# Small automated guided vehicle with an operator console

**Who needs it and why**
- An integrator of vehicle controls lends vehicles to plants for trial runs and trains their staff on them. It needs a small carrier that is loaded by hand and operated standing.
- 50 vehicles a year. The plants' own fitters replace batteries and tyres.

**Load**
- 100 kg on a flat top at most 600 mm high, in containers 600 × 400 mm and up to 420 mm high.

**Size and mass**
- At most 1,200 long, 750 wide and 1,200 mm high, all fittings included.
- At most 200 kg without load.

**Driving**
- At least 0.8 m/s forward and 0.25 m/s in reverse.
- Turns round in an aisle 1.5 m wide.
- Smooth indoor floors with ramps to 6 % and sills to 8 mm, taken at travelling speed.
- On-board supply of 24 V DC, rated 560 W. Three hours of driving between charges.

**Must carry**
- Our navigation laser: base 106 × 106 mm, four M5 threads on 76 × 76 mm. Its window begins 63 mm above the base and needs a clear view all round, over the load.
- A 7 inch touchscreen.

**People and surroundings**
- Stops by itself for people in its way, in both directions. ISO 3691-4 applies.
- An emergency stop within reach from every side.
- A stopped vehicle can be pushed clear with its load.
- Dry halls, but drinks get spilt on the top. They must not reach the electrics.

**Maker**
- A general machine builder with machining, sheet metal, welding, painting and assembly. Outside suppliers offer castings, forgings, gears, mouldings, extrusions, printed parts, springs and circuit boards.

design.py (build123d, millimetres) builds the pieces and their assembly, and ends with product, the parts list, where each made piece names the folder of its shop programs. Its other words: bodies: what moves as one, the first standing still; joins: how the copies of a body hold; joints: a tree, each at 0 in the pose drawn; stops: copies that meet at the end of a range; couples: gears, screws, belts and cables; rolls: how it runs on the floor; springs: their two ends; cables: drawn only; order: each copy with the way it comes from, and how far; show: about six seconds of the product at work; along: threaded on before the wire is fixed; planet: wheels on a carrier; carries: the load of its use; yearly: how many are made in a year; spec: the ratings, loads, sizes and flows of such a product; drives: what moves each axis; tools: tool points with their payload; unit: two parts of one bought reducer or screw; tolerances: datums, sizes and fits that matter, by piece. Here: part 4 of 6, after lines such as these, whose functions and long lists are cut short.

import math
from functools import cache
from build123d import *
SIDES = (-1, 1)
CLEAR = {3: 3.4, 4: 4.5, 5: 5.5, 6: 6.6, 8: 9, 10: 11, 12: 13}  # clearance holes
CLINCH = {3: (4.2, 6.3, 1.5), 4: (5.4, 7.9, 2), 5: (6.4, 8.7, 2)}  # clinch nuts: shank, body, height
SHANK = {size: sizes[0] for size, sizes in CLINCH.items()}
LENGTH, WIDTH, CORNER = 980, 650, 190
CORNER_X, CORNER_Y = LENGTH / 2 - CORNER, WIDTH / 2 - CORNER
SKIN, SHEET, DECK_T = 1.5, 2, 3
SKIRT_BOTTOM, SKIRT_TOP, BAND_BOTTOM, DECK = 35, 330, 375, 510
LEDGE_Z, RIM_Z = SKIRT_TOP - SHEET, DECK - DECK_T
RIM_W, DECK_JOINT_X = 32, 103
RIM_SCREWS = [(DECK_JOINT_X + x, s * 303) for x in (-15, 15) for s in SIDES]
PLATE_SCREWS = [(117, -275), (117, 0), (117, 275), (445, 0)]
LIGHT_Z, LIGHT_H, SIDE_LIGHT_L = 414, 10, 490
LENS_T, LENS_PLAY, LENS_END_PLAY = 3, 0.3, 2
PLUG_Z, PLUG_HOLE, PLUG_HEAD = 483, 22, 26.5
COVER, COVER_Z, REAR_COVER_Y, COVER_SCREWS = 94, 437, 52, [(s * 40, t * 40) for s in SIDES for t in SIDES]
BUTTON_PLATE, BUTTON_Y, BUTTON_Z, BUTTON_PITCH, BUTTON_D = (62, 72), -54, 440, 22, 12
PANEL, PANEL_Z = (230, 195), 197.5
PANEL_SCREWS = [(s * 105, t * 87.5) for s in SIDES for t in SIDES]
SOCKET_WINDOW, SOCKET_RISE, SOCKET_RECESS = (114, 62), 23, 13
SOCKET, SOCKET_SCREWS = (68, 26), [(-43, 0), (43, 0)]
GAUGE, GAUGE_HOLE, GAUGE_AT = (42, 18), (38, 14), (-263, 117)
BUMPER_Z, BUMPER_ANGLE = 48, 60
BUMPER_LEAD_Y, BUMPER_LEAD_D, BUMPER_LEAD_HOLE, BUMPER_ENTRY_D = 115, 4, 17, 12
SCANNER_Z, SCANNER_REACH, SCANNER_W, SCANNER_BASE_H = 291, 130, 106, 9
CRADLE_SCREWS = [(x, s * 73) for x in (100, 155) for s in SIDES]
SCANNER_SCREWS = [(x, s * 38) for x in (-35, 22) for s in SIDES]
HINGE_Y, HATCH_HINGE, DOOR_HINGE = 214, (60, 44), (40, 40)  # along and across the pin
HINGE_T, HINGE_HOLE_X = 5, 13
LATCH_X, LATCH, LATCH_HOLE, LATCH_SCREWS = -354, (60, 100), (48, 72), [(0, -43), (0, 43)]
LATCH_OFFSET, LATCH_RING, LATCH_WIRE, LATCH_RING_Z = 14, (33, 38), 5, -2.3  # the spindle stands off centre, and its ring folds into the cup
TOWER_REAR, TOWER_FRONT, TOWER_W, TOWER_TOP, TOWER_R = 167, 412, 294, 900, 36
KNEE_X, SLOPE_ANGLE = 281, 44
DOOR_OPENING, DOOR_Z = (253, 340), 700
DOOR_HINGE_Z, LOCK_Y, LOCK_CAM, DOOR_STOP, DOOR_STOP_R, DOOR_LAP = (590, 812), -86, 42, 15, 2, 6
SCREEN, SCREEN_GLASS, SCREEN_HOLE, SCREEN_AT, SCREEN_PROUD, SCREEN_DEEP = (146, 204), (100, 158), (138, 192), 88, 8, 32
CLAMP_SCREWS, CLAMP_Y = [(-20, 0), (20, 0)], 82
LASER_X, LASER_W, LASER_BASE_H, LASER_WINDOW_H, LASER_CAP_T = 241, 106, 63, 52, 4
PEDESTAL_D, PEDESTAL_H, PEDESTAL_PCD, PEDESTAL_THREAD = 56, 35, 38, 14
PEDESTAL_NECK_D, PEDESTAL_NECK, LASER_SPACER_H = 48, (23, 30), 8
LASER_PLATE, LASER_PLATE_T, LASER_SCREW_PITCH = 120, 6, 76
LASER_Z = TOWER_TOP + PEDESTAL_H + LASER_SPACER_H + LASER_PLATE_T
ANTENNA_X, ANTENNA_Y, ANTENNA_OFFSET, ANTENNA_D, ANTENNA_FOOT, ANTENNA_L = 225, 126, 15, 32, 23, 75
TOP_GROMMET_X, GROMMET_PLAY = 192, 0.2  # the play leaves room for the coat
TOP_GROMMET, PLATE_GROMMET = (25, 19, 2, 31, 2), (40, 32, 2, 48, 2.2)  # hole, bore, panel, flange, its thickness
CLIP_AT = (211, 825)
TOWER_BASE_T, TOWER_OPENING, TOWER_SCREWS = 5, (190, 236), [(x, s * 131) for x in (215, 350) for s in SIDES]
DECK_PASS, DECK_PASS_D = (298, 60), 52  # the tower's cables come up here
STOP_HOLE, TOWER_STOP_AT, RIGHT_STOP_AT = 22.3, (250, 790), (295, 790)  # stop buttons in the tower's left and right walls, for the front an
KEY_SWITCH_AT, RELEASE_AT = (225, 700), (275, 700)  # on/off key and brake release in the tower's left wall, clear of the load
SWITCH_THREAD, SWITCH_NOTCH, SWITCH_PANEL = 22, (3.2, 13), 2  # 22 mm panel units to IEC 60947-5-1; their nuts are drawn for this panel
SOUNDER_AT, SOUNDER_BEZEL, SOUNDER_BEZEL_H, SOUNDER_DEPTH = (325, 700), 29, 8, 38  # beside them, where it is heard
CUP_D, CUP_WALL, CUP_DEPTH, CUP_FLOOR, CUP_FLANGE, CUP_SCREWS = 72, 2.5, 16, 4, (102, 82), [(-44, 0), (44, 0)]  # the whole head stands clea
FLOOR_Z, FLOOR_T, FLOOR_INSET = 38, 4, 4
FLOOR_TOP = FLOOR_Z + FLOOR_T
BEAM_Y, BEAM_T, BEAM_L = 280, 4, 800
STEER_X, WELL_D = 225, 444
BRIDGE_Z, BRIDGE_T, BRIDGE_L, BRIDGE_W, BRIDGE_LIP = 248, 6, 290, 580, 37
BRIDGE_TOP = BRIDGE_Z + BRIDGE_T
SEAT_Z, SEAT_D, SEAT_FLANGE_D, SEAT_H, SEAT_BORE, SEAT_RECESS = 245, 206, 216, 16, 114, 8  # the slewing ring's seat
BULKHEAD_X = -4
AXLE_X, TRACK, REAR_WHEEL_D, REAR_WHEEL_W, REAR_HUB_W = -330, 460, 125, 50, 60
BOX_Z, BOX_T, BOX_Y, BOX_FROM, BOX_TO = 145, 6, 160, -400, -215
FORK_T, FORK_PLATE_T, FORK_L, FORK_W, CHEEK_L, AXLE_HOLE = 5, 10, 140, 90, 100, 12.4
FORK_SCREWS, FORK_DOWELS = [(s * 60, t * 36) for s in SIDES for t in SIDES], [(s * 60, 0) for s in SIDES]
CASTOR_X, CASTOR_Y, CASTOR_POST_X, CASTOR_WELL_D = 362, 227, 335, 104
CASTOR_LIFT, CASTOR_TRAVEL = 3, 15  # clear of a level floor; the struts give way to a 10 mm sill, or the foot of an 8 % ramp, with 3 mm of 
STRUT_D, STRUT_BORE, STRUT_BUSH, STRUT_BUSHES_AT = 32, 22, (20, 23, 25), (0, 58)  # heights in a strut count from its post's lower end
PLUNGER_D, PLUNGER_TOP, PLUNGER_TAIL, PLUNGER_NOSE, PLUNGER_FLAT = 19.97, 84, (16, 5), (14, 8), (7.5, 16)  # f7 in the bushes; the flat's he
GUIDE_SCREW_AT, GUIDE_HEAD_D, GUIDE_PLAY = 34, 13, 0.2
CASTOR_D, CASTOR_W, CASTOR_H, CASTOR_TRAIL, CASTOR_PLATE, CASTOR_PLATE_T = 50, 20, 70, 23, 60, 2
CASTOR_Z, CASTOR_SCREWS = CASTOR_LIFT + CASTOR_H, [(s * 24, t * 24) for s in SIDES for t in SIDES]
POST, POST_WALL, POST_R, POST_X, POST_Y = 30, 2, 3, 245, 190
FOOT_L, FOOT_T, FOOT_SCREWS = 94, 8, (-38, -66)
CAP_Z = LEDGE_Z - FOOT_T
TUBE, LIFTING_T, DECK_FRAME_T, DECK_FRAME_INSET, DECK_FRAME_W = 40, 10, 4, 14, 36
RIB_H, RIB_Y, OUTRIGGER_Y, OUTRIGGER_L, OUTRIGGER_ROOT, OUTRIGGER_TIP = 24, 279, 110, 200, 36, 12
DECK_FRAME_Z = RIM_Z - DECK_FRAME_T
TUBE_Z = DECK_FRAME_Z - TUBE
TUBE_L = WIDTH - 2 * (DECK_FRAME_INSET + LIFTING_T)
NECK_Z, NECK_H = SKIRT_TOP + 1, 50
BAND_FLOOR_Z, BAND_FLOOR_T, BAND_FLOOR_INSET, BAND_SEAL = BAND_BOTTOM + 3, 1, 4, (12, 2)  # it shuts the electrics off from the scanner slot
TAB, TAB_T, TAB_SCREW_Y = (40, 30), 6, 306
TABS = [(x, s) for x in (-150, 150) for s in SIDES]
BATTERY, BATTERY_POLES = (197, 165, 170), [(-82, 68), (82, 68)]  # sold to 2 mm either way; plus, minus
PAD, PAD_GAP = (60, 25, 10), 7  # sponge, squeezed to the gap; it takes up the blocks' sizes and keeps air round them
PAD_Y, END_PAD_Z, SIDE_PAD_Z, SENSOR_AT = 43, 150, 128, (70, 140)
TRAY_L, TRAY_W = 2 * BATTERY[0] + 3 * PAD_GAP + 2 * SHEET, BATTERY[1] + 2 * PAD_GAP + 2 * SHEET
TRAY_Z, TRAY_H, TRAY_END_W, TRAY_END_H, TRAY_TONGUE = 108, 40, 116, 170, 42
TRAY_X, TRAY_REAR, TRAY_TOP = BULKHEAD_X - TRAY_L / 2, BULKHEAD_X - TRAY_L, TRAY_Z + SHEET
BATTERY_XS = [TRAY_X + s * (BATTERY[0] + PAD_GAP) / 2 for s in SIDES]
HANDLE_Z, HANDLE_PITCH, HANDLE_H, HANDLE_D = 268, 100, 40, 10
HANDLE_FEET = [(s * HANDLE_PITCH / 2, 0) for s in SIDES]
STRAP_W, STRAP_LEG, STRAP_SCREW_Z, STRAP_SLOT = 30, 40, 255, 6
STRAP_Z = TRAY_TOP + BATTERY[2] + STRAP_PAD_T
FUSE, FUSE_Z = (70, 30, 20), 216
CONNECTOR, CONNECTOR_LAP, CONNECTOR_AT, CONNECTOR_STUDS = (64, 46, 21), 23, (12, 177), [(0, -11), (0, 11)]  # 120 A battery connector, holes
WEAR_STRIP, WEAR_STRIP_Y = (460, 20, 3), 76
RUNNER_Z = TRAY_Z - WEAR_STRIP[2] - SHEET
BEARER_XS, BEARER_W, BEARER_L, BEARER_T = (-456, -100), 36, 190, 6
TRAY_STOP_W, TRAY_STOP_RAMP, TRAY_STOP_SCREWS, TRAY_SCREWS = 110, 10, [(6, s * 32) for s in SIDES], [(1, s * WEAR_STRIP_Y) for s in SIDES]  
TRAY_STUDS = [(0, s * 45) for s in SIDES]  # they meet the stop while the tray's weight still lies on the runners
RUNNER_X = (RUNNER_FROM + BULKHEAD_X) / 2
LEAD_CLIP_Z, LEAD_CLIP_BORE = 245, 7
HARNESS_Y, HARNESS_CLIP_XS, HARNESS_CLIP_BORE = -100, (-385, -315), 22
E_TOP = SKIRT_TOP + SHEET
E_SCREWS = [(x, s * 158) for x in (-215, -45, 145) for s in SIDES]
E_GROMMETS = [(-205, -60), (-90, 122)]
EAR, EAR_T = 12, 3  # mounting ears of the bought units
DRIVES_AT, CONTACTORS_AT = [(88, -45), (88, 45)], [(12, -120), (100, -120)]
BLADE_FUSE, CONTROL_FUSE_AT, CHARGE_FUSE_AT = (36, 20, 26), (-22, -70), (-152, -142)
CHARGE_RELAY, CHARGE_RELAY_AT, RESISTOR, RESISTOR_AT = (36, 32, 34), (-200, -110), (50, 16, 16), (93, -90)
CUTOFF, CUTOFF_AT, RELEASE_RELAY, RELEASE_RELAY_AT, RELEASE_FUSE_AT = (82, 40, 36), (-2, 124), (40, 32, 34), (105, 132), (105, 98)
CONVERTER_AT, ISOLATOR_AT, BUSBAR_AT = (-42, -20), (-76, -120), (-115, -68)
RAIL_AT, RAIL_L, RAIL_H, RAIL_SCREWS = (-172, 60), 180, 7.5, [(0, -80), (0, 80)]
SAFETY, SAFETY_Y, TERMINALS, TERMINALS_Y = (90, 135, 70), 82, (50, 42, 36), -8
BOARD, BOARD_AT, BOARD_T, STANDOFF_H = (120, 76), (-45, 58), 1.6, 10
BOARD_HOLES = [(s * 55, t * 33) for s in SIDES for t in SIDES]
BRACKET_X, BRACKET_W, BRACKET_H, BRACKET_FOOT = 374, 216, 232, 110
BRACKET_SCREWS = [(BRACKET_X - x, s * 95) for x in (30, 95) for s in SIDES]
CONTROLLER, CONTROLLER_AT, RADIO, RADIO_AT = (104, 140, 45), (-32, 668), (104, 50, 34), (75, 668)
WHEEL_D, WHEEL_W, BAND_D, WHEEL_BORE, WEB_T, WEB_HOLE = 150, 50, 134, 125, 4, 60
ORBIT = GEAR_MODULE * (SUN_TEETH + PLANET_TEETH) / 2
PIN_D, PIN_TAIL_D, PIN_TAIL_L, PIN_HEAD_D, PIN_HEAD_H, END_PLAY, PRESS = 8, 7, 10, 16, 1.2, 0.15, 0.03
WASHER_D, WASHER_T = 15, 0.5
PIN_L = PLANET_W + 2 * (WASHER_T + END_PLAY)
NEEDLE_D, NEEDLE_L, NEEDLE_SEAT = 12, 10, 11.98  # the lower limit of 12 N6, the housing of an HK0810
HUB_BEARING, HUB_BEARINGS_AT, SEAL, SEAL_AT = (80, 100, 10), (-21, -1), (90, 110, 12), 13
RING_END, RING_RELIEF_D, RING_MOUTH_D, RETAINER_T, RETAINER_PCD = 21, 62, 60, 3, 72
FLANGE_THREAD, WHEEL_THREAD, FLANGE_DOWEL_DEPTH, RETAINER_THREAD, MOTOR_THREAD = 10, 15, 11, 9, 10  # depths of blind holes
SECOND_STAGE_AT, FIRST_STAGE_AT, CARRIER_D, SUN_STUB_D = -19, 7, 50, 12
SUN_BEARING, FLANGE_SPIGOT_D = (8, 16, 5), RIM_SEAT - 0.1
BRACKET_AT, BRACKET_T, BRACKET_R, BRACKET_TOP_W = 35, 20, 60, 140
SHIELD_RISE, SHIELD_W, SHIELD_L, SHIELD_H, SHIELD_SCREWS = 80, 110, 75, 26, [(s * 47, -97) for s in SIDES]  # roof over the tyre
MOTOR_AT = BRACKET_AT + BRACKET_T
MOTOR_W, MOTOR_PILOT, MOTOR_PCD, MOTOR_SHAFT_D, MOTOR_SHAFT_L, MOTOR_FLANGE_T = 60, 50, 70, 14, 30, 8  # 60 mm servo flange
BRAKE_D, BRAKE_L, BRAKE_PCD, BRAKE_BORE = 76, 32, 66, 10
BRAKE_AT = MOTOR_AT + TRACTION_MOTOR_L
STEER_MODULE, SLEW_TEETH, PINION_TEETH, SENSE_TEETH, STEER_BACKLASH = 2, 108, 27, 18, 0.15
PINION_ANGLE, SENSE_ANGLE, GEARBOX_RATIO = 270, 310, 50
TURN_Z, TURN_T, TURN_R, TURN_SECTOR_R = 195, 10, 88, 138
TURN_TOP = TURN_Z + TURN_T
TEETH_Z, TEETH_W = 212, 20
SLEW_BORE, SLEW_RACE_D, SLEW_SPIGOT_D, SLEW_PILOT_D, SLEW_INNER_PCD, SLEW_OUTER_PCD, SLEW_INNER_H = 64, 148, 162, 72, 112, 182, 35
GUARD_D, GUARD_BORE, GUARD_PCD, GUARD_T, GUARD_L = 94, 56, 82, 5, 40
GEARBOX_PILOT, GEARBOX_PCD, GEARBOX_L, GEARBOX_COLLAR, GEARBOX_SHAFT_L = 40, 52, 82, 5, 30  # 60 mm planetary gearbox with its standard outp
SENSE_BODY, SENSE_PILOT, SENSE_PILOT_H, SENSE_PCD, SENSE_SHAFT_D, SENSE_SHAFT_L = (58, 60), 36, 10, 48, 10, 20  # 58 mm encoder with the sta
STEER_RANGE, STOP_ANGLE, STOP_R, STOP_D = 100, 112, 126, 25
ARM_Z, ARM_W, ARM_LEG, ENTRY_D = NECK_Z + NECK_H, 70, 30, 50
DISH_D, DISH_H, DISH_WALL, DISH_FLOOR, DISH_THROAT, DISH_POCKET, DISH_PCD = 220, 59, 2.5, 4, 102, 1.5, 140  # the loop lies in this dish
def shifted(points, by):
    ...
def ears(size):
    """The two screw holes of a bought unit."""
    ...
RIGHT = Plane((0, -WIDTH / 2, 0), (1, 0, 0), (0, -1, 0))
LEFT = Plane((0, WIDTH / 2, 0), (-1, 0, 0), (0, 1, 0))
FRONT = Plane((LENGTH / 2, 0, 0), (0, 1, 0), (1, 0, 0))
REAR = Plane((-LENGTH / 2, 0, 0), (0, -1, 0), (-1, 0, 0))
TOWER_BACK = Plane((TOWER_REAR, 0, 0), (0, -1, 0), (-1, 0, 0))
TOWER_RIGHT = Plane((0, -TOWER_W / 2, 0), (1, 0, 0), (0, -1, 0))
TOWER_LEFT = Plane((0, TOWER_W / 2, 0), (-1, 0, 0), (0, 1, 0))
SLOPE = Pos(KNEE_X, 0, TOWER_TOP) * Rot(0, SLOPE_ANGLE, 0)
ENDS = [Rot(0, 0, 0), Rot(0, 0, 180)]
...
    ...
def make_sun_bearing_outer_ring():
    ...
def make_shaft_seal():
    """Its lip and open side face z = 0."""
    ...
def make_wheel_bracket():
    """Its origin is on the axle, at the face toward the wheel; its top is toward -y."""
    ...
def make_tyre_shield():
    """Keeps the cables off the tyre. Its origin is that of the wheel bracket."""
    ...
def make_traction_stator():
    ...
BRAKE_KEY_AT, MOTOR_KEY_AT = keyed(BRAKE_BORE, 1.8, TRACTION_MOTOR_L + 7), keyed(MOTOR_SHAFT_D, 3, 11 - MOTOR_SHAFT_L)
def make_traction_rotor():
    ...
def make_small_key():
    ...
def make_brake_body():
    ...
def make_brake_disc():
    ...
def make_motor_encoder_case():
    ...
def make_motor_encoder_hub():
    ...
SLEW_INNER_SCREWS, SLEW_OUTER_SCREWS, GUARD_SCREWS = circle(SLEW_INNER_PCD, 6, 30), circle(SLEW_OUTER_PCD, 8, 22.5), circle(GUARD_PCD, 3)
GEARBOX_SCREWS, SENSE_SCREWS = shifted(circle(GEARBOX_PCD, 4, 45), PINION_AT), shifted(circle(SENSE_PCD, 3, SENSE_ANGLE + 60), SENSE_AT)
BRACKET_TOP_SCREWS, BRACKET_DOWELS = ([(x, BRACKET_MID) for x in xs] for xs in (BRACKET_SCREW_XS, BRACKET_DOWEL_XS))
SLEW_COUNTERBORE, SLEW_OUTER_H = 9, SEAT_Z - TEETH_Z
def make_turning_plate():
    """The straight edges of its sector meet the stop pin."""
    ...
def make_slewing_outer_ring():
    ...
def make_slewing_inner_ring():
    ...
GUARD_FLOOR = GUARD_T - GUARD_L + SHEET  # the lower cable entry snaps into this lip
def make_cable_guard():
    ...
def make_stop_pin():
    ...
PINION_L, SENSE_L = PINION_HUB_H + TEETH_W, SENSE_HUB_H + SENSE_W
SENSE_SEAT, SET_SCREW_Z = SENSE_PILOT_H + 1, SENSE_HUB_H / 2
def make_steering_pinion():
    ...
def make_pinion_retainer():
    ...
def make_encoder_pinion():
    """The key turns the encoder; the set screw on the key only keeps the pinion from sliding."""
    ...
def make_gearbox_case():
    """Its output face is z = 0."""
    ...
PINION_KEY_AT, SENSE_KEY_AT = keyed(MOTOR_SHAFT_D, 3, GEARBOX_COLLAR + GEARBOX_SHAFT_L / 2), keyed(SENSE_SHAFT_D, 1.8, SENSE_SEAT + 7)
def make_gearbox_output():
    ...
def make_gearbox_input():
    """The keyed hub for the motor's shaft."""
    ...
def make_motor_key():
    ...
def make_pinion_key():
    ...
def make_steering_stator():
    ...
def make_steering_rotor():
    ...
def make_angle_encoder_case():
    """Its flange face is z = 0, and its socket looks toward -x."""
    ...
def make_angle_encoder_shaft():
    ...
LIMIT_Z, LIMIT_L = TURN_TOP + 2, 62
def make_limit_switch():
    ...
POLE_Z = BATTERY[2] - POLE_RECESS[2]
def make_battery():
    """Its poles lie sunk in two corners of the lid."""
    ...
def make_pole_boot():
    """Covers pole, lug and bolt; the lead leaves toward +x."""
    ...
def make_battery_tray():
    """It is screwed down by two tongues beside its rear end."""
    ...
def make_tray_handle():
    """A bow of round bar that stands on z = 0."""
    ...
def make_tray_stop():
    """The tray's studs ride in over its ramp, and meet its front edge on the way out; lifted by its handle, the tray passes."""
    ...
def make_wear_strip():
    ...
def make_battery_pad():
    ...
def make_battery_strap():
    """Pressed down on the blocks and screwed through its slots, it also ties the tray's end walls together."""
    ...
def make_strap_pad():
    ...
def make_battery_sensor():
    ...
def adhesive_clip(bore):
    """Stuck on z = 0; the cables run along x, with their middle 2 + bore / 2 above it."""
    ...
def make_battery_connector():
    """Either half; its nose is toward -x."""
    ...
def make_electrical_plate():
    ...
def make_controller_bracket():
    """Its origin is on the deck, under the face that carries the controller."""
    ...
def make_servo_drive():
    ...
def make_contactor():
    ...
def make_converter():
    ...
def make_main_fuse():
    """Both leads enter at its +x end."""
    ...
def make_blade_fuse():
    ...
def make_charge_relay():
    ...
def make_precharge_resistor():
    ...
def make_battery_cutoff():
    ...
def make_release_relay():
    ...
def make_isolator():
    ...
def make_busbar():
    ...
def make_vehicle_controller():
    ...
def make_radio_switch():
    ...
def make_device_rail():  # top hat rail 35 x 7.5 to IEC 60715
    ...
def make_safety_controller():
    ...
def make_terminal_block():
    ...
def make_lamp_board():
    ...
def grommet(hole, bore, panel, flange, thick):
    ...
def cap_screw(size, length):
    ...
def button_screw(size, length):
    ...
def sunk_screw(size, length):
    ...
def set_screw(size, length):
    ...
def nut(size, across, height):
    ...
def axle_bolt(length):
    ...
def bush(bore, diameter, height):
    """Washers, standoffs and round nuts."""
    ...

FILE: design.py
@cache
def dowel(diameter, length):
    return turned((0, 0), (diameter, 0, 0.1 * diameter), (diameter, length, 0.1 * diameter), (0, length))


def clinch_nut(size):
    shank, body, height = CLINCH[size]
    return turned((size, -0.9), (shank, -0.9), (shank, 0), (body, 0), (body, height), (size, height))


# ================================================================ places
FLIP = Rot(180, 0, 0)
UP, DOWN, FORWARD, BACK, TO_LEFT, TO_RIGHT = (0, 0, 1), (0, 0, -1), (1, 0, 0), (-1, 0, 0), (0, 1, 0), (0, -1, 0)
AXIS = Pos(STEER_X, 0, 0)
HUB = Pos(STEER_X, 0, WHEEL_D / 2) * Rot(-90, 0, 0)
MOTOR, BRAKE = HUB * Pos(0, 0, MOTOR_AT), HUB * Pos(0, 0, BRAKE_AT)
PLANETS = [HUB * Rot(0, 0, a) * Pos(ORBIT, 0, at) for at in (FIRST_STAGE_AT, SECOND_STAGE_AT) for a in (0, 120, 240)]
SHIELD = HUB * Pos(0, 0, BRACKET_AT)
GEARBOX = AXIS * Pos(*PINION_AT, TURN_Z) * Rot(0, 0, PINION_ANGLE)
STEER_MOTOR = GEARBOX * Pos(0, 0, -GEARBOX_L) * FLIP
SENSE = AXIS * Pos(*SENSE_AT, TURN_Z) * Rot(0, 0, SENSE_ANGLE)
SENSE_SHAFT = SENSE * Rot(0, 0, 180 / SENSE_TEETH)
SENSE_PINION = SENSE_SHAFT * Pos(0, 0, SENSE_SEAT)
DISH = AXIS * Pos(0, 0, SEAT_Z + SEAT_H)
AXLES = [Pos(AXLE_X, s * TRACK / 2, REAR_WHEEL_D / 2) for s in SIDES]
REAR_HUBS = [axle * Rot(-90 * s, 0, 0) * Pos(0, 0, -REAR_HUB_W / 2) for axle, s in zip(AXLES, SIDES)]
CASTORS = [Pos(CASTOR_X, s * CASTOR_Y, CASTOR_Z) for s in SIDES]
STRUTS = [Pos(CASTOR_POST_X, s * CASTOR_Y, STRUT_Z) for s in SIDES]
CASTOR_AXLES = [castor * Pos(CASTOR_AXLE) * Rot(-90, 0, 0) for castor in CASTORS]
BUMPERS = [end * Pos(CORNER_X, 0, BUMPER_Z) for end in ENDS]
BUMPER_CAPS = [bumper * Pos(0, s * CORNER_Y) * Rot(0, 0, s * BUMPER_ANGLE) * Pos(CORNER, 0) * Rot(-90 * s, 0, 0) for bumper in BUMPERS for s in SIDES]
SCANNERS = [corner * Pos(SCANNER_REACH, 0, SCANNER_Z) for corner in SCANNER_CORNERS]
SERVICE = REAR.location * Pos(0, PANEL_Z)
CHARGE = SERVICE * Pos(0, SOCKET_RISE, -SOCKET_RECESS)
GAUGE_PLACE = RIGHT.location * Pos(*GAUGE_AT)
LIGHTS = [corner * Pos(0, 0, LIGHT_Z) for corner in CORNERS]
PLUGS = [side.location * Pos(s * POST_X, PLUG_Z) for side in (RIGHT, LEFT) for s in SIDES]
COVERS = [FRONT.location * Pos(0, COVER_Z), REAR.location * Pos(-REAR_COVER_Y, COVER_Z)]
BUTTON_PLACE = REAR.location * Pos(-BUTTON_Y, BUTTON_Z)
TOWER_STOP, KEY_SWITCH, RELEASE, SOUNDER = (TOWER_LEFT.location * Pos(-x, z) for x, z in (TOWER_STOP_AT, KEY_SWITCH_AT, RELEASE_AT, SOUNDER_AT))
TOWER_STOPS = [TOWER_STOP, TOWER_RIGHT.location * Pos(*RIGHT_STOP_AT)]
STOPS = [cup * Pos(0, 0, -CUP_DEPTH) * Rot(0, 0, 90) for cups in zip(BAND_STOPS, TOWER_STOPS) for cup in cups]  # left corner and wall, then right
TRAY_ENDS = [Pos(TRAY_X, 0) * end * Plane((-TRAY_L / 2, 0, 0), TO_RIGHT, BACK).location for end in ENDS]  # rear, front
HANDLES = [end * Pos(0, HANDLE_Z) for end in TRAY_ENDS]
PADS = [*[Pos(x, s * (TRAY_W / 2 - SHEET), SIDE_PAD_Z) * Rot(90 * s, 0, 0) for x in BATTERY_XS for s in SIDES],
        *[end * Pos(s * PAD_Y, END_PAD_Z, -SHEET) * FLIP * Rot(0, 0, 90) for end in TRAY_ENDS for s in SIDES],
        *[Pos(TRAY_X - PAD_GAP / 2, s * PAD_Y, END_PAD_Z) * Rot(0, 90, 0) for s in SIDES]]
POLE_SEATS = [Pos(x + dx, y, TRAY_TOP + POLE_Z) for x in BATTERY_XS for dx, y in BATTERY_POLES]
BOOTS = [seat * Rot(0, 0, angle) for seat, angle in zip(POLE_SEATS, (180, 0, 180, 120))]
LEAD_CLIPS = [Pos(x, BATTERY[1] / 2, LEAD_CLIP_Z) * Rot(-90, 0, 0) for x in BATTERY_XS]
HARNESS_CLIPS = [Pos(x, HARNESS_Y, LEDGE_Z) * FLIP for x in HARNESS_CLIP_XS]
BATTERY_SENSOR = Plane((BATTERY_XS[0] - BATTERY[0] / 2, *SENSOR_AT), TO_RIGHT, BACK).location
FUSE_PLACE, BATTERY_SOCKET = (Plane((TRAY_REAR, *at), TO_LEFT, BACK).location for at in ((0, FUSE_Z), CONNECTOR_AT))
BATTERY_PLUG = BATTERY_SOCKET * Pos(CONNECTOR_LAP - CONNECTOR[0], 0, CONNECTOR[2]) * Rot(0, 180, 0)
REAR_BEARER, RUNNERS = Pos(BEARER_XS[0], 0), Pos(RUNNER_X, 0, RUNNER_Z)
HATCH_HINGES = [Pos(DECK_JOINT_X, s * HINGE_Y, DECK) for s in SIDES]
LATCH_PLACE = Pos(LATCH_X, 0, DECK) * Rot(0, 0, 180)
LATCH_SPINDLE = LATCH_PLACE * Pos(0, LATCH_OFFSET)
DOOR = TOWER_BACK.location * Pos(0, DOOR_Z)
DOOR_HINGES = [TOWER_BACK.location * Pos(-DOOR_EDGE, z) * Rot(0, 0, 180) for z in DOOR_HINGE_Z]
LOCK = DOOR * Pos(-LOCK_Y, 0)
SCREEN_PLACE = SLOPE * Pos(SCREEN_AT, 0)
CLAMPS = [SCREEN_PLACE * end * Pos(0, CLAMP_Y, -SCREEN_DEEP) for end in ENDS]
LASER = Pos(LASER_X, 0, LASER_Z)
ANTENNAS = [Pos(ANTENNA_X, s * ANTENNA_Y, TOWER_TOP) * Rot(0, 0, 90 - 90 * s) for s in SIDES]
CLIP = TOWER_RIGHT.location * Pos(*CLIP_AT)
CONTROLLER_PLACE, RADIO_PLACE = (Plane((BRACKET_X, *at), UP, BACK).location for at in (CONTROLLER_AT, RADIO_AT))
SAFETY_PLACE, TERMINALS_PLACE = (Pos(RAIL_AT[0], y, E_TOP + RAIL_H) for y in (SAFETY_Y, TERMINALS_Y))
BOARD_Z = SKIRT_TOP + STANDOFF_H


def on(bases, places):
    return [base * place for base in bases for place in places]


# each fastener: its standard and its places, with +z the way it comes from
# every screw goes in with medium-strength threadlocker, which is not drawn
FASTENERS = {
    "Retainer screw": ("ISO7380 M4x10", on([HUB], facing_down(RETAINER_SCREWS, BEARING_FACE - RETAINER_T))),
    "Flange screw": ("ISO4762 M4x12", on([HUB], facing_down(FLANGE_SCREWS, FLANGE_BACK + FLANGE_COUNTERBORE[1]))),
    "Flange dowel": ("ISO2338 6x18", on([HUB], facing_down(FLANGE_DOWELS, RIM_FACE + FLANGE_DOWEL_DEPTH - 0.5))),
    "Grease screw": ("ISO7380 M6x8", on([HUB], facing_down([(0, 0)], FLANGE_BACK))),
    "Wheel screw": ("ISO4762 M6x25", on([HUB], facing_down(WHEEL_SCREWS, FLANGE_BACK - WEB_T))),
    "Shield screw": ("ISO7380 M4x8", on([SHIELD], facing_down(SHIELD_SCREWS, -SKIN))),
    "Ring screw": ("ISO4762 M6x20", on([HUB], facing_up(SPINDLE_SCREWS, MOTOR_AT - SPINDLE_COUNTERBORE[1]))),
    "Traction motor screw": ("ISO4762 M5x16", on([MOTOR], facing_up(MOTOR_SCREWS, MOTOR_FLANGE_T))),
    "Brake screw": ("ISO4762 M4x40", on([BRAKE], facing_up(BRAKE_SCREWS, BRAKE_L + 2))),
    "Bracket dowel": ("ISO2338 6x20", on([AXIS], facing_up(BRACKET_DOWELS, TURN_Z - 11))),
    "Bracket screw": ("ISO10642 M8x25", on([AXIS], facing_up(BRACKET_TOP_SCREWS, TURN_TOP))),
    "Gearbox screw": ("ISO4762 M5x20", on([AXIS], facing_up(GEARBOX_SCREWS, TURN_TOP))),
    "Steering motor screw": ("ISO4762 M5x16", on([STEER_MOTOR], facing_up(MOTOR_SCREWS, MOTOR_FLANGE_T))),
    "Pinion screw": ("ISO4762 M5x16", [GEARBOX * Pos(0, 0, GEARBOX_COLLAR + PINION_L + RETAINER_T)]),
    "Encoder screw": ("ISO4762 M4x16", on([AXIS], facing_up(SENSE_SCREWS, TURN_TOP))),
    "Set screw": ("ISO4026 M4x6", [SENSE_PINION * Pos(SENSE_SHAFT_D / 2 + 1.2 + 6, 0, SET_SCREW_Z) * Rot(0, 90, 0)]),
    "Inner ring screw": ("ISO4762 M8x35", on([AXIS], facing_up(SLEW_INNER_SCREWS, TURN_TOP + SLEW_INNER_H - SLEW_COUNTERBORE))),
    "Guard screw": ("ISO4762 M4x12", on([AXIS], facing_up(GUARD_SCREWS, TURN_TOP + SLEW_INNER_H + GUARD_T))),
    "Outer ring screw": ("ISO4762 M8x40", on([AXIS], facing_down(SLEW_OUTER_SCREWS, TEETH_Z + SLEW_COUNTERBORE))),
    "Stop pin screw": ("ISO4762 M8x20", [AXIS * Pos(0, STOP_R, BRIDGE_TOP)]),
    "Dish screw": ("ISO10642 M4x10", on([DISH], facing_up(DISH_SCREWS, DISH_FLOOR))),
    "Guide screw": ("ISO4762 M8x16", on(STRUTS, [Pos(PLUNGER_FLAT[0], 0, GUIDE_SCREW_AT) * Rot(0, 90, 0)])),
    "Axle bolt": ("ISO4017 M12x90", on(REAR_HUBS, [Pos(0, 0, REAR_HUB_W + FORK_T)])),
    "Axle nut": ("ISO7040 M12", on(REAR_HUBS, [Pos(0, 0, -FORK_T) * FLIP])),
    "Fork dowel": ("ISO2338 6x16", on(AXLES, facing_up(FORK_DOWELS, FORK_DROP - FORK_PLATE_T))),
    "Fork screw": ("ISO4762 M6x16", on(AXLES, facing_down(FORK_SCREWS, FORK_DROP - FORK_PLATE_T))),
    "Castor screw": ("ISO7380 M6x10", on(CASTORS, facing_down(CASTOR_SCREWS, -CASTOR_PLATE_T))),
    "Tray stop screw": ("ISO10642 M4x10", on([REAR_BEARER], facing_up(TRAY_STOP_SCREWS, TRAY_Z))),
    "Tray stud": ("STUD M5x6", on([Pos(TRAY_X, 0)], facing_down(TRAY_STUDS, TRAY_TOP))),
    "Handle screw": ("ISO7380 M5x12", on(HANDLES, facing_down(HANDLE_FEET, -SHEET))),
    "Strap screw": ("ISO7380 M5x8", on(TRAY_ENDS, [Pos(0, STRAP_SCREW_Z, SHEET)])),
    "Fuse screw": ("ISO7380 M4x8", on([FUSE_PLACE], facing_up(ears(FUSE), EAR_T))),
    "Connector stud": ("STUD M4x30", on([BATTERY_SOCKET], facing_up(CONNECTOR_STUDS, -SHEET))),
    "Connector nut": ("ISO4032 M4", on([BATTERY_SOCKET], facing_up(CONNECTOR_STUDS, CONNECTOR[2]))),
    "Tray screw": ("ISO4762 M6x16", on([REAR_BEARER], facing_up(TRAY_SCREWS, TRAY_TOP))),
    "Scanner screw": ("ISO7380 M5x8", on(SCANNERS, facing_down(SCANNER_SCREWS, -SKIN))),
    "Cradle screw": ("ISO7380 M4x6", on(SCANNER_CORNERS, facing_up(CRADLE_SCREWS, SKIRT_TOP + SKIN))),
    "Skirt screw": ("ISO7380 M6x10", facing_down([(x, s * TAB_SCREW_Y) for x, s in TABS], FLOOR_Z)),
    "Panel screw": ("ISO7380 M5x6", on([SERVICE], facing_up(PANEL_SCREWS, SKIN))),
    "Socket screw": ("ISO7380 M3x6", on([CHARGE], facing_up(SOCKET_SCREWS, 2))),
    "Standoff": (f"STANDOFF M3x{STANDOFF_H}", facing_up(shifted(BOARD_HOLES, BOARD_AT), SKIRT_TOP)),
    "Board screw": ("ISO7380 M3x6", facing_up(shifted(BOARD_HOLES, BOARD_AT), BOARD_Z + BOARD_T)),
    "Unit screw": ("ISO7380 M4x8", facing_up(UNIT_HOLES, E_TOP + EAR_T)),
    "Rail screw": ("ISO7380 M4x6", facing_up(shifted(RAIL_SCREWS, RAIL_AT), E_TOP + 1)),
    "Electrical plate screw": ("ISO7380 M4x6", facing_up(E_SCREWS, E_TOP)),
    "Foot screw": ("ISO4762 M8x20", facing_up(FOOT_HOLES, SKIRT_TOP + FOOT_T)),
    "Cover screw": ("ISO7380 M3x6", on(COVERS, facing_up(COVER_SCREWS, SHEET))),
    "Deck screw": ("ISO10642 M4x8", facing_up(RIM_SCREWS + PLATE_SCREWS, DECK)),
    "Controller bracket screw": ("ISO7380 M5x8", facing_up(BRACKET_SCREWS, DECK + SHEET)),
    "Controller screw": ("ISO7380 M4x8", on([CONTROLLER_PLACE], facing_up(ears(CONTROLLER), EAR_T)) + on([RADIO_PLACE], facing_up(ears(RADIO), EAR_T))),
    "Clamp screw": ("ISO7380 M4x8", on(CLAMPS, facing_down(CLAMP_SCREWS, -SHEET))),
    "Laser plate screw": ("ISO10642 M5x25", on([LASER], facing_up(PEDESTAL_TOP_SCREWS, 0))),
    "Laser screw": ("ISO4762 M5x12", on([LASER], facing_down(LASER_SCREWS, -LASER_PLATE_T))),
    "Pedestal screw": ("ISO4762 M5x12", facing_down(shifted(PEDESTAL_FOOT_SCREWS, (LASER_X, 0)), TOWER_TOP - SHEET)),
    "Antenna nut": ("ISO4035 M8", on(ANTENNAS, [Pos(0, 0, -SHEET) * FLIP])),
    "Clip screw": ("ISO7380 M4x8", [CLIP]),
    "Clip nut": ("ISO4032 M4", [CLIP * Pos(0, 0, -2 * SKIN) * FLIP]),
    "Tower screw": ("ISO4762 M5x8", facing_down(TOWER_SCREWS, RIM_Z)),
    "Door frame screw": ("ISO10642 M4x10", on([DOOR], facing_up(DOOR_HINGE_HOLES[-1], HINGE_T))),
    "Door screw": ("ISO10642 M4x10", on([DOOR], facing_up(DOOR_HINGE_HOLES[1], HINGE_T))),
    "Hinge screw": ("ISO10642 M4x10", facing_up(HATCH_HINGE_HOLES[1], DECK + HINGE_T)),
    "Hatch screw": ("ISO10642 M4x10", facing_up(HATCH_HINGE_HOLES[-1], DECK + HINGE_T)),
    "Latch screw": ("ISO10642 M4x8", on([LATCH_PLACE], facing_up(LATCH_SCREWS, 3))),
    "Cup screw": ("ISO7380 M4x6", on(TOWER_STOPS, facing_up(CUP_SCREWS, CUP_WALL))),
    "Corner screw": ("ISO7380 M4x10", on(on(BAND_STOPS, CORNER_SCREWS), [Pos(0, 0, CUP_WALL)])),
}


def behind(screws, grip):
    """The places of the nuts that a kind of screw goes into."""
    return on(FASTENERS[screws][1], [Pos(0, 0, -grip) * FLIP])


FASTENERS |= {
    "Panel nut": ("CLINCH M5", behind("Panel screw", 2 * SKIN)),
    "Socket nut": ("CLINCH M3", behind("Socket screw", 2 + SKIN)),
    "Strap nut": ("CLINCH M5", behind("Strap screw", 2 * SHEET)),
    "Fuse nut": ("CLINCH M4", behind("Fuse screw", EAR_T + SHEET)),
    "Ledge nut": ("CLINCH M4", behind("Cradle screw", SKIN + SHEET) + behind("Electrical plate screw", 2 * SHEET)),
    "Unit nut": ("CLINCH M4", behind("Unit screw", EAR_T + SHEET) + behind("Rail screw", 1 + SHEET)),
    "Controller bracket nut": ("CLINCH M5", behind("Controller bracket screw", SHEET + DECK_T)),
    "Controller nut": ("CLINCH M4", behind("Controller screw", EAR_T + SHEET)),
    "Door frame nut": ("CLINCH M4", behind("Door frame screw", HINGE_T + SHEET)),
    "Door nut": ("CLINCH M4", behind("Door screw", HINGE_T + SHEET)),
    "Hinge nut": ("CLINCH M4", behind("Hinge screw", HINGE_T + DECK_T)),
    "Hatch nut": ("CLINCH M4", behind("Hatch screw", HINGE_T + DECK_T) + behind("Latch screw", 3 + DECK_T)),
    "Cover nut": ("CLINCH M3", behind("Cover screw", SHEET + SKIN)),
    "Cup nut": ("CLINCH M4", behind("Cup screw", CUP_WALL + SKIN)),
    "Corner nut": ("ISO4032 M4", behind("Corner screw", CUP_WALL + SKIN + 0.04)),  # on its corners, in the hollow of the band
}
NUTS = {"ISO4032 M4": (7, 3.2), "ISO4035 M8": (13, 4), "ISO7040 M12": (18, 14.4)}  # across flats, height


def standard_part(name):
    kind, size = name.split()
    sizes = [int(number) for number in size.lstrip("M").split("x")]
    if name in NUTS:
        return nut(*sizes, *NUTS[name])
    return {
        "ISO4762": cap_screw, "ISO7380": button_screw, "ISO10642": sunk_screw, "ISO4026": set_screw, "ISO2338": dowel, "CLINCH": clinch_nut,
        "ISO4017": lambda _, length: axle_bolt(length), "STANDOFF": lambda d, length: bush(d, SHANK[d], length),
        "STUD": lambda d, length: turned((0, 0), (d, 0), (d, length, 0.5), (0, length)),
    }[kind](*sizes)


def copies(piece, places):
    return [place * piece for place in places]


def fasteners(name):
    standard, places = FASTENERS[name]
    return copies(standard_part(standard), places)


if __name__ == "__main__":
    corner_lens = make_corner_lens()
    assembly = Compound(children=[
        Pos(0, 0, FLOOR_Z) * make_floor_plate(),  # Floor plate-1
        *copies(make_side_beam(), [Pos(0, s * (BEAM_Y + BEAM_T / 2) + BEAM_T / 2, FLOOR_TOP) * Rot(90, 0, 0) for s in SIDES]),  # Side beam
        Pos(BULKHEAD_X, 0, FLOOR_TOP) * Plane.YZ.location * make_bulkhead(),  # Bulkhead-1
        AXIS * Pos(0, 0, BRIDGE_Z) * make_bridge(),  # Bridge-1
        AXIS * Pos(0, 0, SEAT_Z) * make_ring_seat(),  # Ring seat-1
        DISH * make_cable_dish(),  # Cable dish-1
        *copies(make_castor_post(), STRUTS),  # Castor post
        *copies(make_strut_bush(), on(STRUTS, [Pos(0, 0, at) for at in STRUT_BUSHES_AT])),  # Strut bush
        *copies(make_castor_spring(), on(STRUTS, [Pos(0, 0, PLUNGER_TOP)])),  # Castor spring
        *copies(make_castor_plunger(), on(STRUTS, [Pos(0, 0, -CASTOR_TRAVEL)])),  # Castor plunger
        *copies(make_castor_foot(), CASTORS),  # Castor foot
        Pos((BOX_FROM + BOX_TO) / 2, BOX_Y, FLOOR_TOP) * make_left_wheel_box(),  # Left wheel box-1
        Pos((BOX_FROM + BOX_TO) / 2, -BOX_Y, FLOOR_TOP) * Rot(0, 0, 180) * make_right_wheel_box(),  # Right wheel box-1
        *copies(make_battery_bearer(), [Pos(x, 0, FLOOR_TOP) for x in BEARER_XS]),  # Battery bearer
        *copies(make_battery_runner(), on([RUNNERS], ENDS)),  # Battery runner

        *copies(make_wear_strip(), on([RUNNERS], [Pos(0, s * WEAR_STRIP_Y, TRAY_Z - RUNNER_Z) for s in (1, -1)])),  # Wear strip
        REAR_BEARER * Pos(0, 0, RUNNER_Z) * make_tray_stop(),  # Tray stop-1
        *copies(make_front_post(), on(POSTS[:2], [Pos(0, 0, BRIDGE_TOP)])),  # Front post
        *copies(make_rear_post(), on(POSTS[2:], [Pos(0, 0, BOX_Z + BOX_T)])),  # Rear post
        *copies(make_post_cap(), on(POSTS, [Pos(0, 0, CAP_Z)])),  # Post cap
        HUB * make_tyre(),  # Tyre-1
        HUB * make_drive_wheel_centre(),  # Drive wheel centre-1
        HUB * make_rim(),  # Wheel rim-1
        HUB * make_ring_gear(),  # Ring gear-1
        *copies(make_hub_bearing_inner_ring(), [HUB * Pos(0, 0, at) for at in HUB_BEARINGS_AT]),  # Hub bearing inner ring
        *copies(make_hub_bearing_outer_ring(), [HUB * Pos(0, 0, at) for at in HUB_BEARINGS_AT]),  # Hub bearing outer ring
        HUB * Pos(0, 0, SPACER_AT) * make_bearing_spacer(),  # Bearing spacer-1
        HUB * Pos(0, 0, SEAL_AT) * make_shaft_seal(),  # Shaft seal-1
        HUB * Pos(0, 0, BEARING_FACE - RETAINER_T) * make_bearing_retainer(),  # Bearing retainer-1
        HUB * make_wheel_flange(),  # Wheel flange-1
        HUB * Pos(0, 0, CARRIER_AT) * make_planet_carrier(),  # Planet carrier-1
        HUB * make_first_sun(),  # First sun-1
        HUB * make_second_sun(),  # Second sun-1
        HUB * Pos(0, 0, FIRST_STAGE_AT) * make_thrust_button(),  # Thrust button-1
        HUB * Pos(0, 0, SECOND_STAGE_AT - SUN_BEARING[2]) * make_sun_bearing_inner_ring(),  # Sun bearing inner ring-1
        HUB * Pos(0, 0, SECOND_STAGE_AT - SUN_BEARING[2]) * make_sun_bearing_outer_ring(),  # Sun bearing outer ring-1
        *copies(make_planet_pin(), PLANETS),  # Planet pin
        *copies(make_planet(), on(PLANETS, [Pos(0, 0, WASHER_T + END_PLAY)])),  # Planet
        *copies(make_thrust_washer(), on(PLANETS, [Pos(0, 0, 0), Pos(0, 0, PIN_L - WASHER_T)])),  # Thrust washer
        *copies(make_needle_bearing(), on(PLANETS, [Pos(0, 0, (PIN_L - NEEDLE_L) / 2)])),  # Needle bearing
        HUB * Pos(0, 0, BRACKET_AT) * make_wheel_bracket(),  # Wheel bracket-1
        SHIELD * make_tyre_shield(),  # Tyre shield-1
        MOTOR * make_traction_stator(),  # Traction motor stator-1
        MOTOR * make_traction_rotor(),  # Traction motor rotor-1
        MOTOR * BRAKE_KEY_AT * make_small_key(),  # Brake key-1
        BRAKE * make_brake_body(),  # Brake body-1
        BRAKE * make_brake_disc(),  # Brake disc-1
        BRAKE * Pos(0, 0, BRAKE_L) * make_motor_encoder_case(),  # Motor encoder case-1
        BRAKE * Pos(0, 0, BRAKE_L) * make_motor_encoder_hub(),  # Motor encoder hub-1
        AXIS * Pos(0, 0, TURN_Z) * make_turning_plate(),  # Turning plate-1
        AXIS * Pos(0, 0, TURN_TOP) * make_slewing_inner_ring(),  # Slewing inner ring-1
        AXIS * Pos(0, 0, TEETH_Z) * make_slewing_outer_ring(),  # Slewing outer ring-1
        AXIS * Pos(0, 0, TURN_TOP + SLEW_INNER_H) * make_cable_guard(),  # Cable guard-1
        GEARBOX * make_gearbox_case(),  # Steering gearbox case-1
        GEARBOX * make_gearbox_input(),  # Steering gearbox input-1
        GEARBOX * make_gearbox_output(),  # Steering gearbox output-1
        STEER_MOTOR * MOTOR_KEY_AT * make_motor_key(),  # Steering key-1
        GEARBOX * PINION_KEY_AT * make_pinion_key(),  # Pinion key-1
        GEARBOX * Pos(0, 0, GEARBOX_COLLAR) * make_steering_pinion(),  # Steering pinion-1
        GEARBOX * Pos(0, 0, GEARBOX_COLLAR + PINION_L) * make_pinion_retainer(),  # Pinion retainer-1
        STEER_MOTOR * make_steering_stator(),  # Steering motor stator-1
        STEER_MOTOR * make_steering_rotor(),  # Steering motor rotor-1
        SENSE * make_angle_encoder_case(),  # Angle encoder case-1
        SENSE_SHAFT * make_angle_encoder_shaft(),  # Angle encoder shaft-1
        SENSE_SHAFT * SENSE_KEY_AT * make_small_key(),  # Encoder key-1
        SENSE_PINION * make_encoder_pinion(),  # Encoder pinion-1
        AXIS * Pos(0, STOP_R, BRIDGE_Z) * make_stop_pin(),  # Stop pin-1
        *copies(make_limit_switch(), on([AXIS], facing_up(LIMITS, LIMIT_Z))),  # Limit switch
        *copies(nut(12, 17, 4), on([AXIS], facing_down(LIMITS, BRIDGE_Z) + facing_up(LIMITS, BRIDGE_TOP))),  # Limit switch nut
        *copies(make_fork_plate(), on(AXLES, [Pos(0, 0, FORK_DROP - FORK_PLATE_T)])),  # Fork plate
        *copies(make_fork_cheek(), on(AXLES, [end * Pos(0, -REAR_HUB_W / 2) * Rot(90, 0, 0) for end in ENDS])),  # Fork cheek
        *copies(make_axle_sleeve(), on(REAR_HUBS, [Pos(0, 0, 0.1)])),  # Axle sleeve
        *copies(make_rear_wheel_bearings(), REAR_HUBS),  # Rear wheel bearings
        *copies(make_rear_wheel_centre(), REAR_HUBS),  # Rear wheel centre
        *copies(make_rear_wheel_tread(), REAR_HUBS),  # Rear wheel tread
        *copies(make_castor_plate(), CASTORS),  # Castor plate
        *copies(make_castor_fork(), CASTORS),  # Castor fork
        *copies(make_castor_wheel(), CASTOR_AXLES),  # Castor wheel
        Pos(TRAY_X, 0, TRAY_Z) * make_battery_tray(),  # Battery tray-1
        *copies(make_tray_handle(), HANDLES),  # Tray handle
        *copies(make_battery_pad(), PADS),  # Battery pad
        *copies(make_battery(), [Pos(x, 0, TRAY_TOP) for x in BATTERY_XS]),  # Battery
        *copies(make_pole_boot(), BOOTS),  # Pole boot
        *copies(adhesive_clip(LEAD_CLIP_BORE), LEAD_CLIPS),  # Lead clip
        BATTERY_SENSOR * make_battery_sensor(),  # Battery sensor-1
        Pos(TRAY_X, 0, STRAP_Z) * make_battery_strap(),  # Battery strap-1
        Pos(TRAY_X, 0, STRAP_Z) * make_strap_pad(),  # Strap pad-1
        FUSE_PLACE * make_main_fuse(),  # Main fuse-1
        BATTERY_SOCKET * make_battery_connector(),  # Battery socket-1
        BATTERY_PLUG * make_battery_connector(),  # Battery plug-1
        Pos(0, 0, 0) * make_left_skirt(),  # Left skirt-1
        Pos(0, 0, 0) * make_right_skirt(),  # Right skirt-1
        Pos(0, 0, LEDGE_Z) * make_ledge(),  # Ledge-1
        *copies(adhesive_clip(HARNESS_CLIP_BORE), HARNESS_CLIPS),  # Harness clip
        *copies(make_skirt_tab(), [Pos(x, s * (WIDTH / 2 - SKIN), FLOOR_TOP) * Rot(0, 0, 90 - 90 * s) for x, s in TABS]),  # Skirt tab
        *copies(make_bumper_carrier(), BUMPERS),  # Bumper carrier
        *copies(make_safety_edge(), BUMPERS),  # Safety edge
        *copies(make_bumper_entry(), [end.location * Pos(BUMPER_LEAD_Y, BUMPER_Z, -SKIN) * FLIP for end in (FRONT, REAR)]),  # Bumper entry
        *copies(make_bumper_cap(), BUMPER_CAPS),  # Bumper cap
        *copies(make_scanner_cradle(), on(SCANNER_CORNERS, [Pos(0, 0, SCANNER_Z - SKIN)])),  # Scanner cradle
        *copies(make_scanner_base(), SCANNERS),  # Scanner base
        *copies(make_scanner_hood(), on(SCANNERS, [Pos(0, 0, SCANNER_BASE_H)])),  # Scanner hood
        GAUGE_PLACE * make_battery_gauge(),  # Battery gauge-1
        SERVICE * make_service_panel(),  # Service panel-1
        SERVICE * Pos(0, SOCKET_RISE) * make_socket_bracket(),  # Socket bracket-1
        SERVICE * Pos(0, SOCKET_RISE, SKIN) * make_socket_frame(),  # Socket frame-1
        CHARGE * make_charge_socket(),  # Charge socket-1
        Pos(0, 0, SKIRT_TOP) * make_electrical_plate(),  # Electrical plate-1
        *copies(grommet(*PLATE_GROMMET), facing_up(E_GROMMETS, E_TOP) + facing_up([DECK_PASS], DECK + SHEET)),  # Plate grommet
        *copies(make_servo_drive(), facing_up(DRIVES_AT, E_TOP)),  # Servo drive
        *copies(make_contactor(), facing_up(CONTACTORS_AT, E_TOP)),  # Contactor
        Pos(*CONVERTER_AT, E_TOP) * make_converter(),  # Converter-1
        Pos(*CONTROL_FUSE_AT, E_TOP) * make_blade_fuse(),  # Control fuse-1
        Pos(*CHARGE_FUSE_AT, E_TOP) * make_blade_fuse(),  # Charge fuse-1
        Pos(*CHARGE_RELAY_AT, E_TOP) * make_charge_relay(),  # Charge relay-1
        Pos(*RESISTOR_AT, E_TOP) * make_precharge_resistor(),  # Precharge resistor-1
        Pos(*CUTOFF_AT, E_TOP) * make_battery_cutoff(),  # Battery cutoff-1
        Pos(*RELEASE_RELAY_AT, E_TOP) * make_release_relay(),  # Release relay-1
        Pos(*RELEASE_FUSE_AT, E_TOP) * make_blade_fuse(),  # Release fuse-1
        Pos(*ISOLATOR_AT, E_TOP) * make_isolator(),  # Isolator-1
        Pos(*BUSBAR_AT, E_TOP) * make_busbar(),  # Busbar-1
        Pos(*RAIL_AT, E_TOP) * make_device_rail(),  # Device rail-1
        SAFETY_PLACE * make_safety_controller(),  # Safety controller-1
        TERMINALS_PLACE * make_terminal_block(),  # Terminal block-1
        Pos(*BOARD_AT, BOARD_Z) * make_lamp_board(),  # Lamp board-1
        *copies(make_post_foot(), on(POSTS, [Pos(0, 0, SKIRT_TOP)])),  # Post foot
        *copies(make_deck_post(), on(POSTS, [Pos(0, 0, SKIRT_TOP + FOOT_T)])),  # Deck post
        *copies(make_cross_tube(), on(ENDS, [Pos(POST_X, -TUBE_L / 2, TUBE_Z + TUBE / 2) * Rot(-90, 0, 0)])),  # Cross tube
        *copies(make_lifting_plate(), on(ENDS, [Pos(POST_X, s * TUBE_L / 2, TUBE_Z + TUBE / 2) * Rot(-90 * s, 0, 0) for s in SIDES])),  # Lifting plate
        *copies(make_neck(), on(ENDS, [Pos(0, 0, NECK_Z)])),  # Neck
        Pos(0, 0, BAND_FLOOR_Z) * make_band_floor(),  # Band floor-1
        Pos(0, 0, BAND_FLOOR_Z) * make_band_seal(),  # Band seal-1
        Pos(0, 0, DECK_FRAME_Z) * make_deck_frame(),  # Deck frame-1
        *copies(make_side_rib(), on(ENDS, [Pos(0, -RIB_Y, DECK_FRAME_Z) * Rot(90, 0, 0)])),  # Side rib
        Pos(DECK_JOINT_X - DECK_FRAME_T / 2, 0, DECK_FRAME_Z) * Plane.YZ.location * make_hinge_rib(),  # Hinge rib-1
        Pos(DECK_JOINT_X, 0, DECK_FRAME_Z - RIB_H) * make_gutter(),  # Gutter-1
        *copies(make_outrigger(), on(ENDS, [Pos(POST_X + TUBE / 2, s * OUTRIGGER_Y + DECK_FRAME_T / 2, DECK_FRAME_Z) * Rot(90, 0, 0) for s in SIDES])),  # Outrigger
        AXIS * Pos(0, 0, ARM_Z) * make_cable_arm(),  # Cable arm-1
        *copies(make_cable_entry(), on([AXIS], [Pos(0, 0, ARM_Z) * Rot(0, 0, 180), Pos(0, 0, TURN_TOP + SLEW_INNER_H + GUARD_FLOOR)])),  # Cable entry
        Pos(0, 0, 0) * make_left_band(),  # Left band-1
        Pos(0, 0, 0) * make_right_band(),  # Right band-1
        Pos(0, 0, RIM_Z) * make_front_rim(),  # Front rim-1
        Pos(0, 0, RIM_Z) * make_rear_rim(),  # Rear rim-1
        *copies(make_side_lens(), [side.location * Pos(0, LIGHT_Z, -LENS_T) for side in (RIGHT, LEFT)]),  # Side lens
        *copies(corner_lens, LIGHTS[:2]),  # Front lens
        *copies(corner_lens, LIGHTS[2:]),  # Rear lens
        *copies(make_side_strip(), [Rot(0, 0, 90 * s) * Pos(CORNER_Y, 0, LIGHT_Z) for s in SIDES]),  # Side light strip
        *copies(make_corner_strip(), LIGHTS),  # Corner light strip
        *copies(make_hole_plug(), PLUGS),  # Hole plug
        *copies(make_cover_plate(), COVERS),  # Cover plate
        BUTTON_PLACE * make_button_plate(),  # Button plate-1
        *copies(make_push_button(), on([BUTTON_PLACE], facing_up(BUTTONS, SKIN))),  # Push button
        *copies(nut(BUTTON_D, 14, 2.5), on([BUTTON_PLACE], facing_down(BUTTONS, -SKIN))),  # Push button nut
        *copies(make_corner_cup(), BAND_STOPS),  # Corner cup
        *copies(make_stop_cup(), TOWER_STOPS),  # Stop cup
        *copies(make_stop_body(), STOPS),  # Emergency stop body
        *copies(make_stop_head(), STOPS),  # Emergency stop head
        *copies(make_stop_ring(), on(STOPS, [Pos(0, 0, SHEET - CUP_FLOOR)])),  # Emergency stop ring
        *copies(make_stop_contacts(), STOPS),  # Emergency stop contacts
        KEY_SWITCH * make_key_switch_head(),  # Key switch head-1
        KEY_SWITCH * make_key(),  # Key-1
        KEY_SWITCH * Pos(0, 0, SWITCH_PANEL - SKIN) * make_key_switch_nut(),  # Key switch nut-1
        KEY_SWITCH * make_key_switch_contacts(),  # Key switch contacts-1
        RELEASE * make_release_barrel(),  # Release barrel-1
        RELEASE * make_release_button(),  # Release button-1
        RELEASE * Pos(0, 0, SWITCH_PANEL - SKIN) * make_release_nut(),  # Release nut-1
        RELEASE * make_release_contacts(),  # Release contacts-1
        SOUNDER * make_sounder(),  # Sounder-1
        SOUNDER * Pos(0, 0, SWITCH_PANEL - SKIN) * make_release_nut(),  # Sounder nut-1
        Pos(0, 0, RIM_Z) * make_front_plate(),  # Front plate-1
        Pos(0, 0, RIM_Z) * make_hatch(),  # Hatch-1
        *copies(make_hatch_hinge_base(), HATCH_HINGES),  # Hatch hinge base
        *copies(make_hatch_hinge_leaf(), HATCH_HINGES),  # Hatch hinge leaf
        LATCH_PLACE * make_latch_cup(),  # Latch cup-1
        LATCH_SPINDLE * make_latch_handle(),  # Latch handle-1
        LATCH_SPINDLE * Pos(0, 0, LATCH_RING_Z) * make_latch_ring(),  # Latch ring-1
        LATCH_SPINDLE * make_latch_cam(),  # Latch cam-1
        Pos(BRACKET_X, 0, DECK) * make_controller_bracket(),  # Controller bracket-1
        CONTROLLER_PLACE * make_vehicle_controller(),  # Vehicle controller-1
        RADIO_PLACE * make_radio_switch(),  # Radio switch-1
        Pos(0, 0, DECK) * make_tower_base(),  # Tower base-1
        Pos(0, 0, DECK) * make_tower_shell(),  # Tower shell-1
        Pos(KNEE_X, 0, TOWER_TOP) * make_tower_cap(),  # Tower cap-1
        DOOR * make_tower_back(),  # Tower back-1
        Pos(TOWER_REAR + SHEET + DOOR_STOP / 2, DOOR_LAP - (DOOR_OPENING[0] + DOOR_STOP) / 2, DOOR_Z - DOOR_STOP_L / 2) * make_door_stop(),  # Door stop-1
        DOOR * make_door(),  # Door-1
        *copies(make_door_hinge_base(), DOOR_HINGES),  # Door hinge base
        *copies(make_door_hinge_leaf(), DOOR_HINGES),  # Door hinge leaf
        LOCK * make_lock_barrel(),  # Lock barrel-1
        LOCK * make_lock_plug(),  # Lock plug-1
        LOCK * make_lock_cam(),  # Lock cam-1
        LOCK * Pos(0, 0, -SHEET) * FLIP * nut(19, 22, 3),  # Lock nut-1
        SCREEN_PLACE * make_screen_case(),  # Touchscreen case-1
        SCREEN_PLACE * Pos(0, 0, SCREEN_PROUD - 2.5) * make_screen_glass(),  # Touchscreen glass-1
        *copies(make_screen_clamp(), CLAMPS),  # Screen clamp
        Pos(LASER_X, 0, TOWER_TOP) * make_laser_pedestal(),  # Laser pedestal-1
        *copies(bush(CLEAR[5], 10, LASER_SPACER_H), on([Pos(LASER_X, 0)], facing_up(PEDESTAL_TOP_SCREWS, TOWER_TOP + PEDESTAL_H))),  # Laser spacer

        LASER * Pos(0, 0, -LASER_PLATE_T) * make_laser_plate(),  # Laser plate-1
        LASER * make_laser_base(),  # Laser base-1
        LASER * Pos(0, 0, LASER_BODY_H) * make_laser_shoulder(),  # Laser motor housing-1
        LASER * Pos(0, 0, LASER_BASE_H) * make_laser_head(),  # Laser head-1
        LASER * Pos(0, 0, LASER_BASE_H) * make_laser_window(),  # Laser window-1
        LASER * Pos(0, 0, LASER_BASE_H + LASER_WINDOW_H) * make_laser_cap(),  # Laser cap-1
        *copies(make_antenna(), ANTENNAS),  # Antenna
        Pos(TOP_GROMMET_X, 0, TOWER_TOP) * grommet(*TOP_GROMMET),  # Top grommet-1
        CLIP * Pos(0, 0, -SKIN) * FLIP * make_cable_clip(),  # Cable clip-1
        *fasteners("Retainer screw"),  # Retainer screw
        *fasteners("Flange screw"),  # Flange screw
        *fasteners("Flange dowel"),  # Flange dowel
        *fasteners("Grease screw"),  # Grease screw
        *fasteners("Wheel screw"),  # Wheel screw
        *fasteners("Shield screw"),  # Shield screw
        *fasteners("Ring screw"),  # Ring screw
        *fasteners("Traction motor screw"),  # Traction motor screw
        *fasteners("Brake screw"),  # Brake screw
        *fasteners("Bracket dowel"),  # Bracket dowel
        *fasteners("Bracket screw"),  # Bracket screw
        *fasteners("Gearbox screw"),  # Gearbox screw
        *fasteners("Steering motor screw"),  # Steering motor screw
        *fasteners("Pinion screw"),  # Pinion screw
        *fasteners("Encoder screw"),  # Encoder screw
        *fasteners("Set screw"),  # Set screw
        *fasteners("Inner ring screw"),  # Inner ring screw
        *fasteners("Guard screw"),  # Guard screw
        *fasteners("Outer ring screw"),  # Outer ring screw
        *fasteners("Stop pin screw"),  # Stop pin screw
        *fasteners("Dish screw"),  # Dish screw
        *fasteners("Guide screw"),  # Guide screw
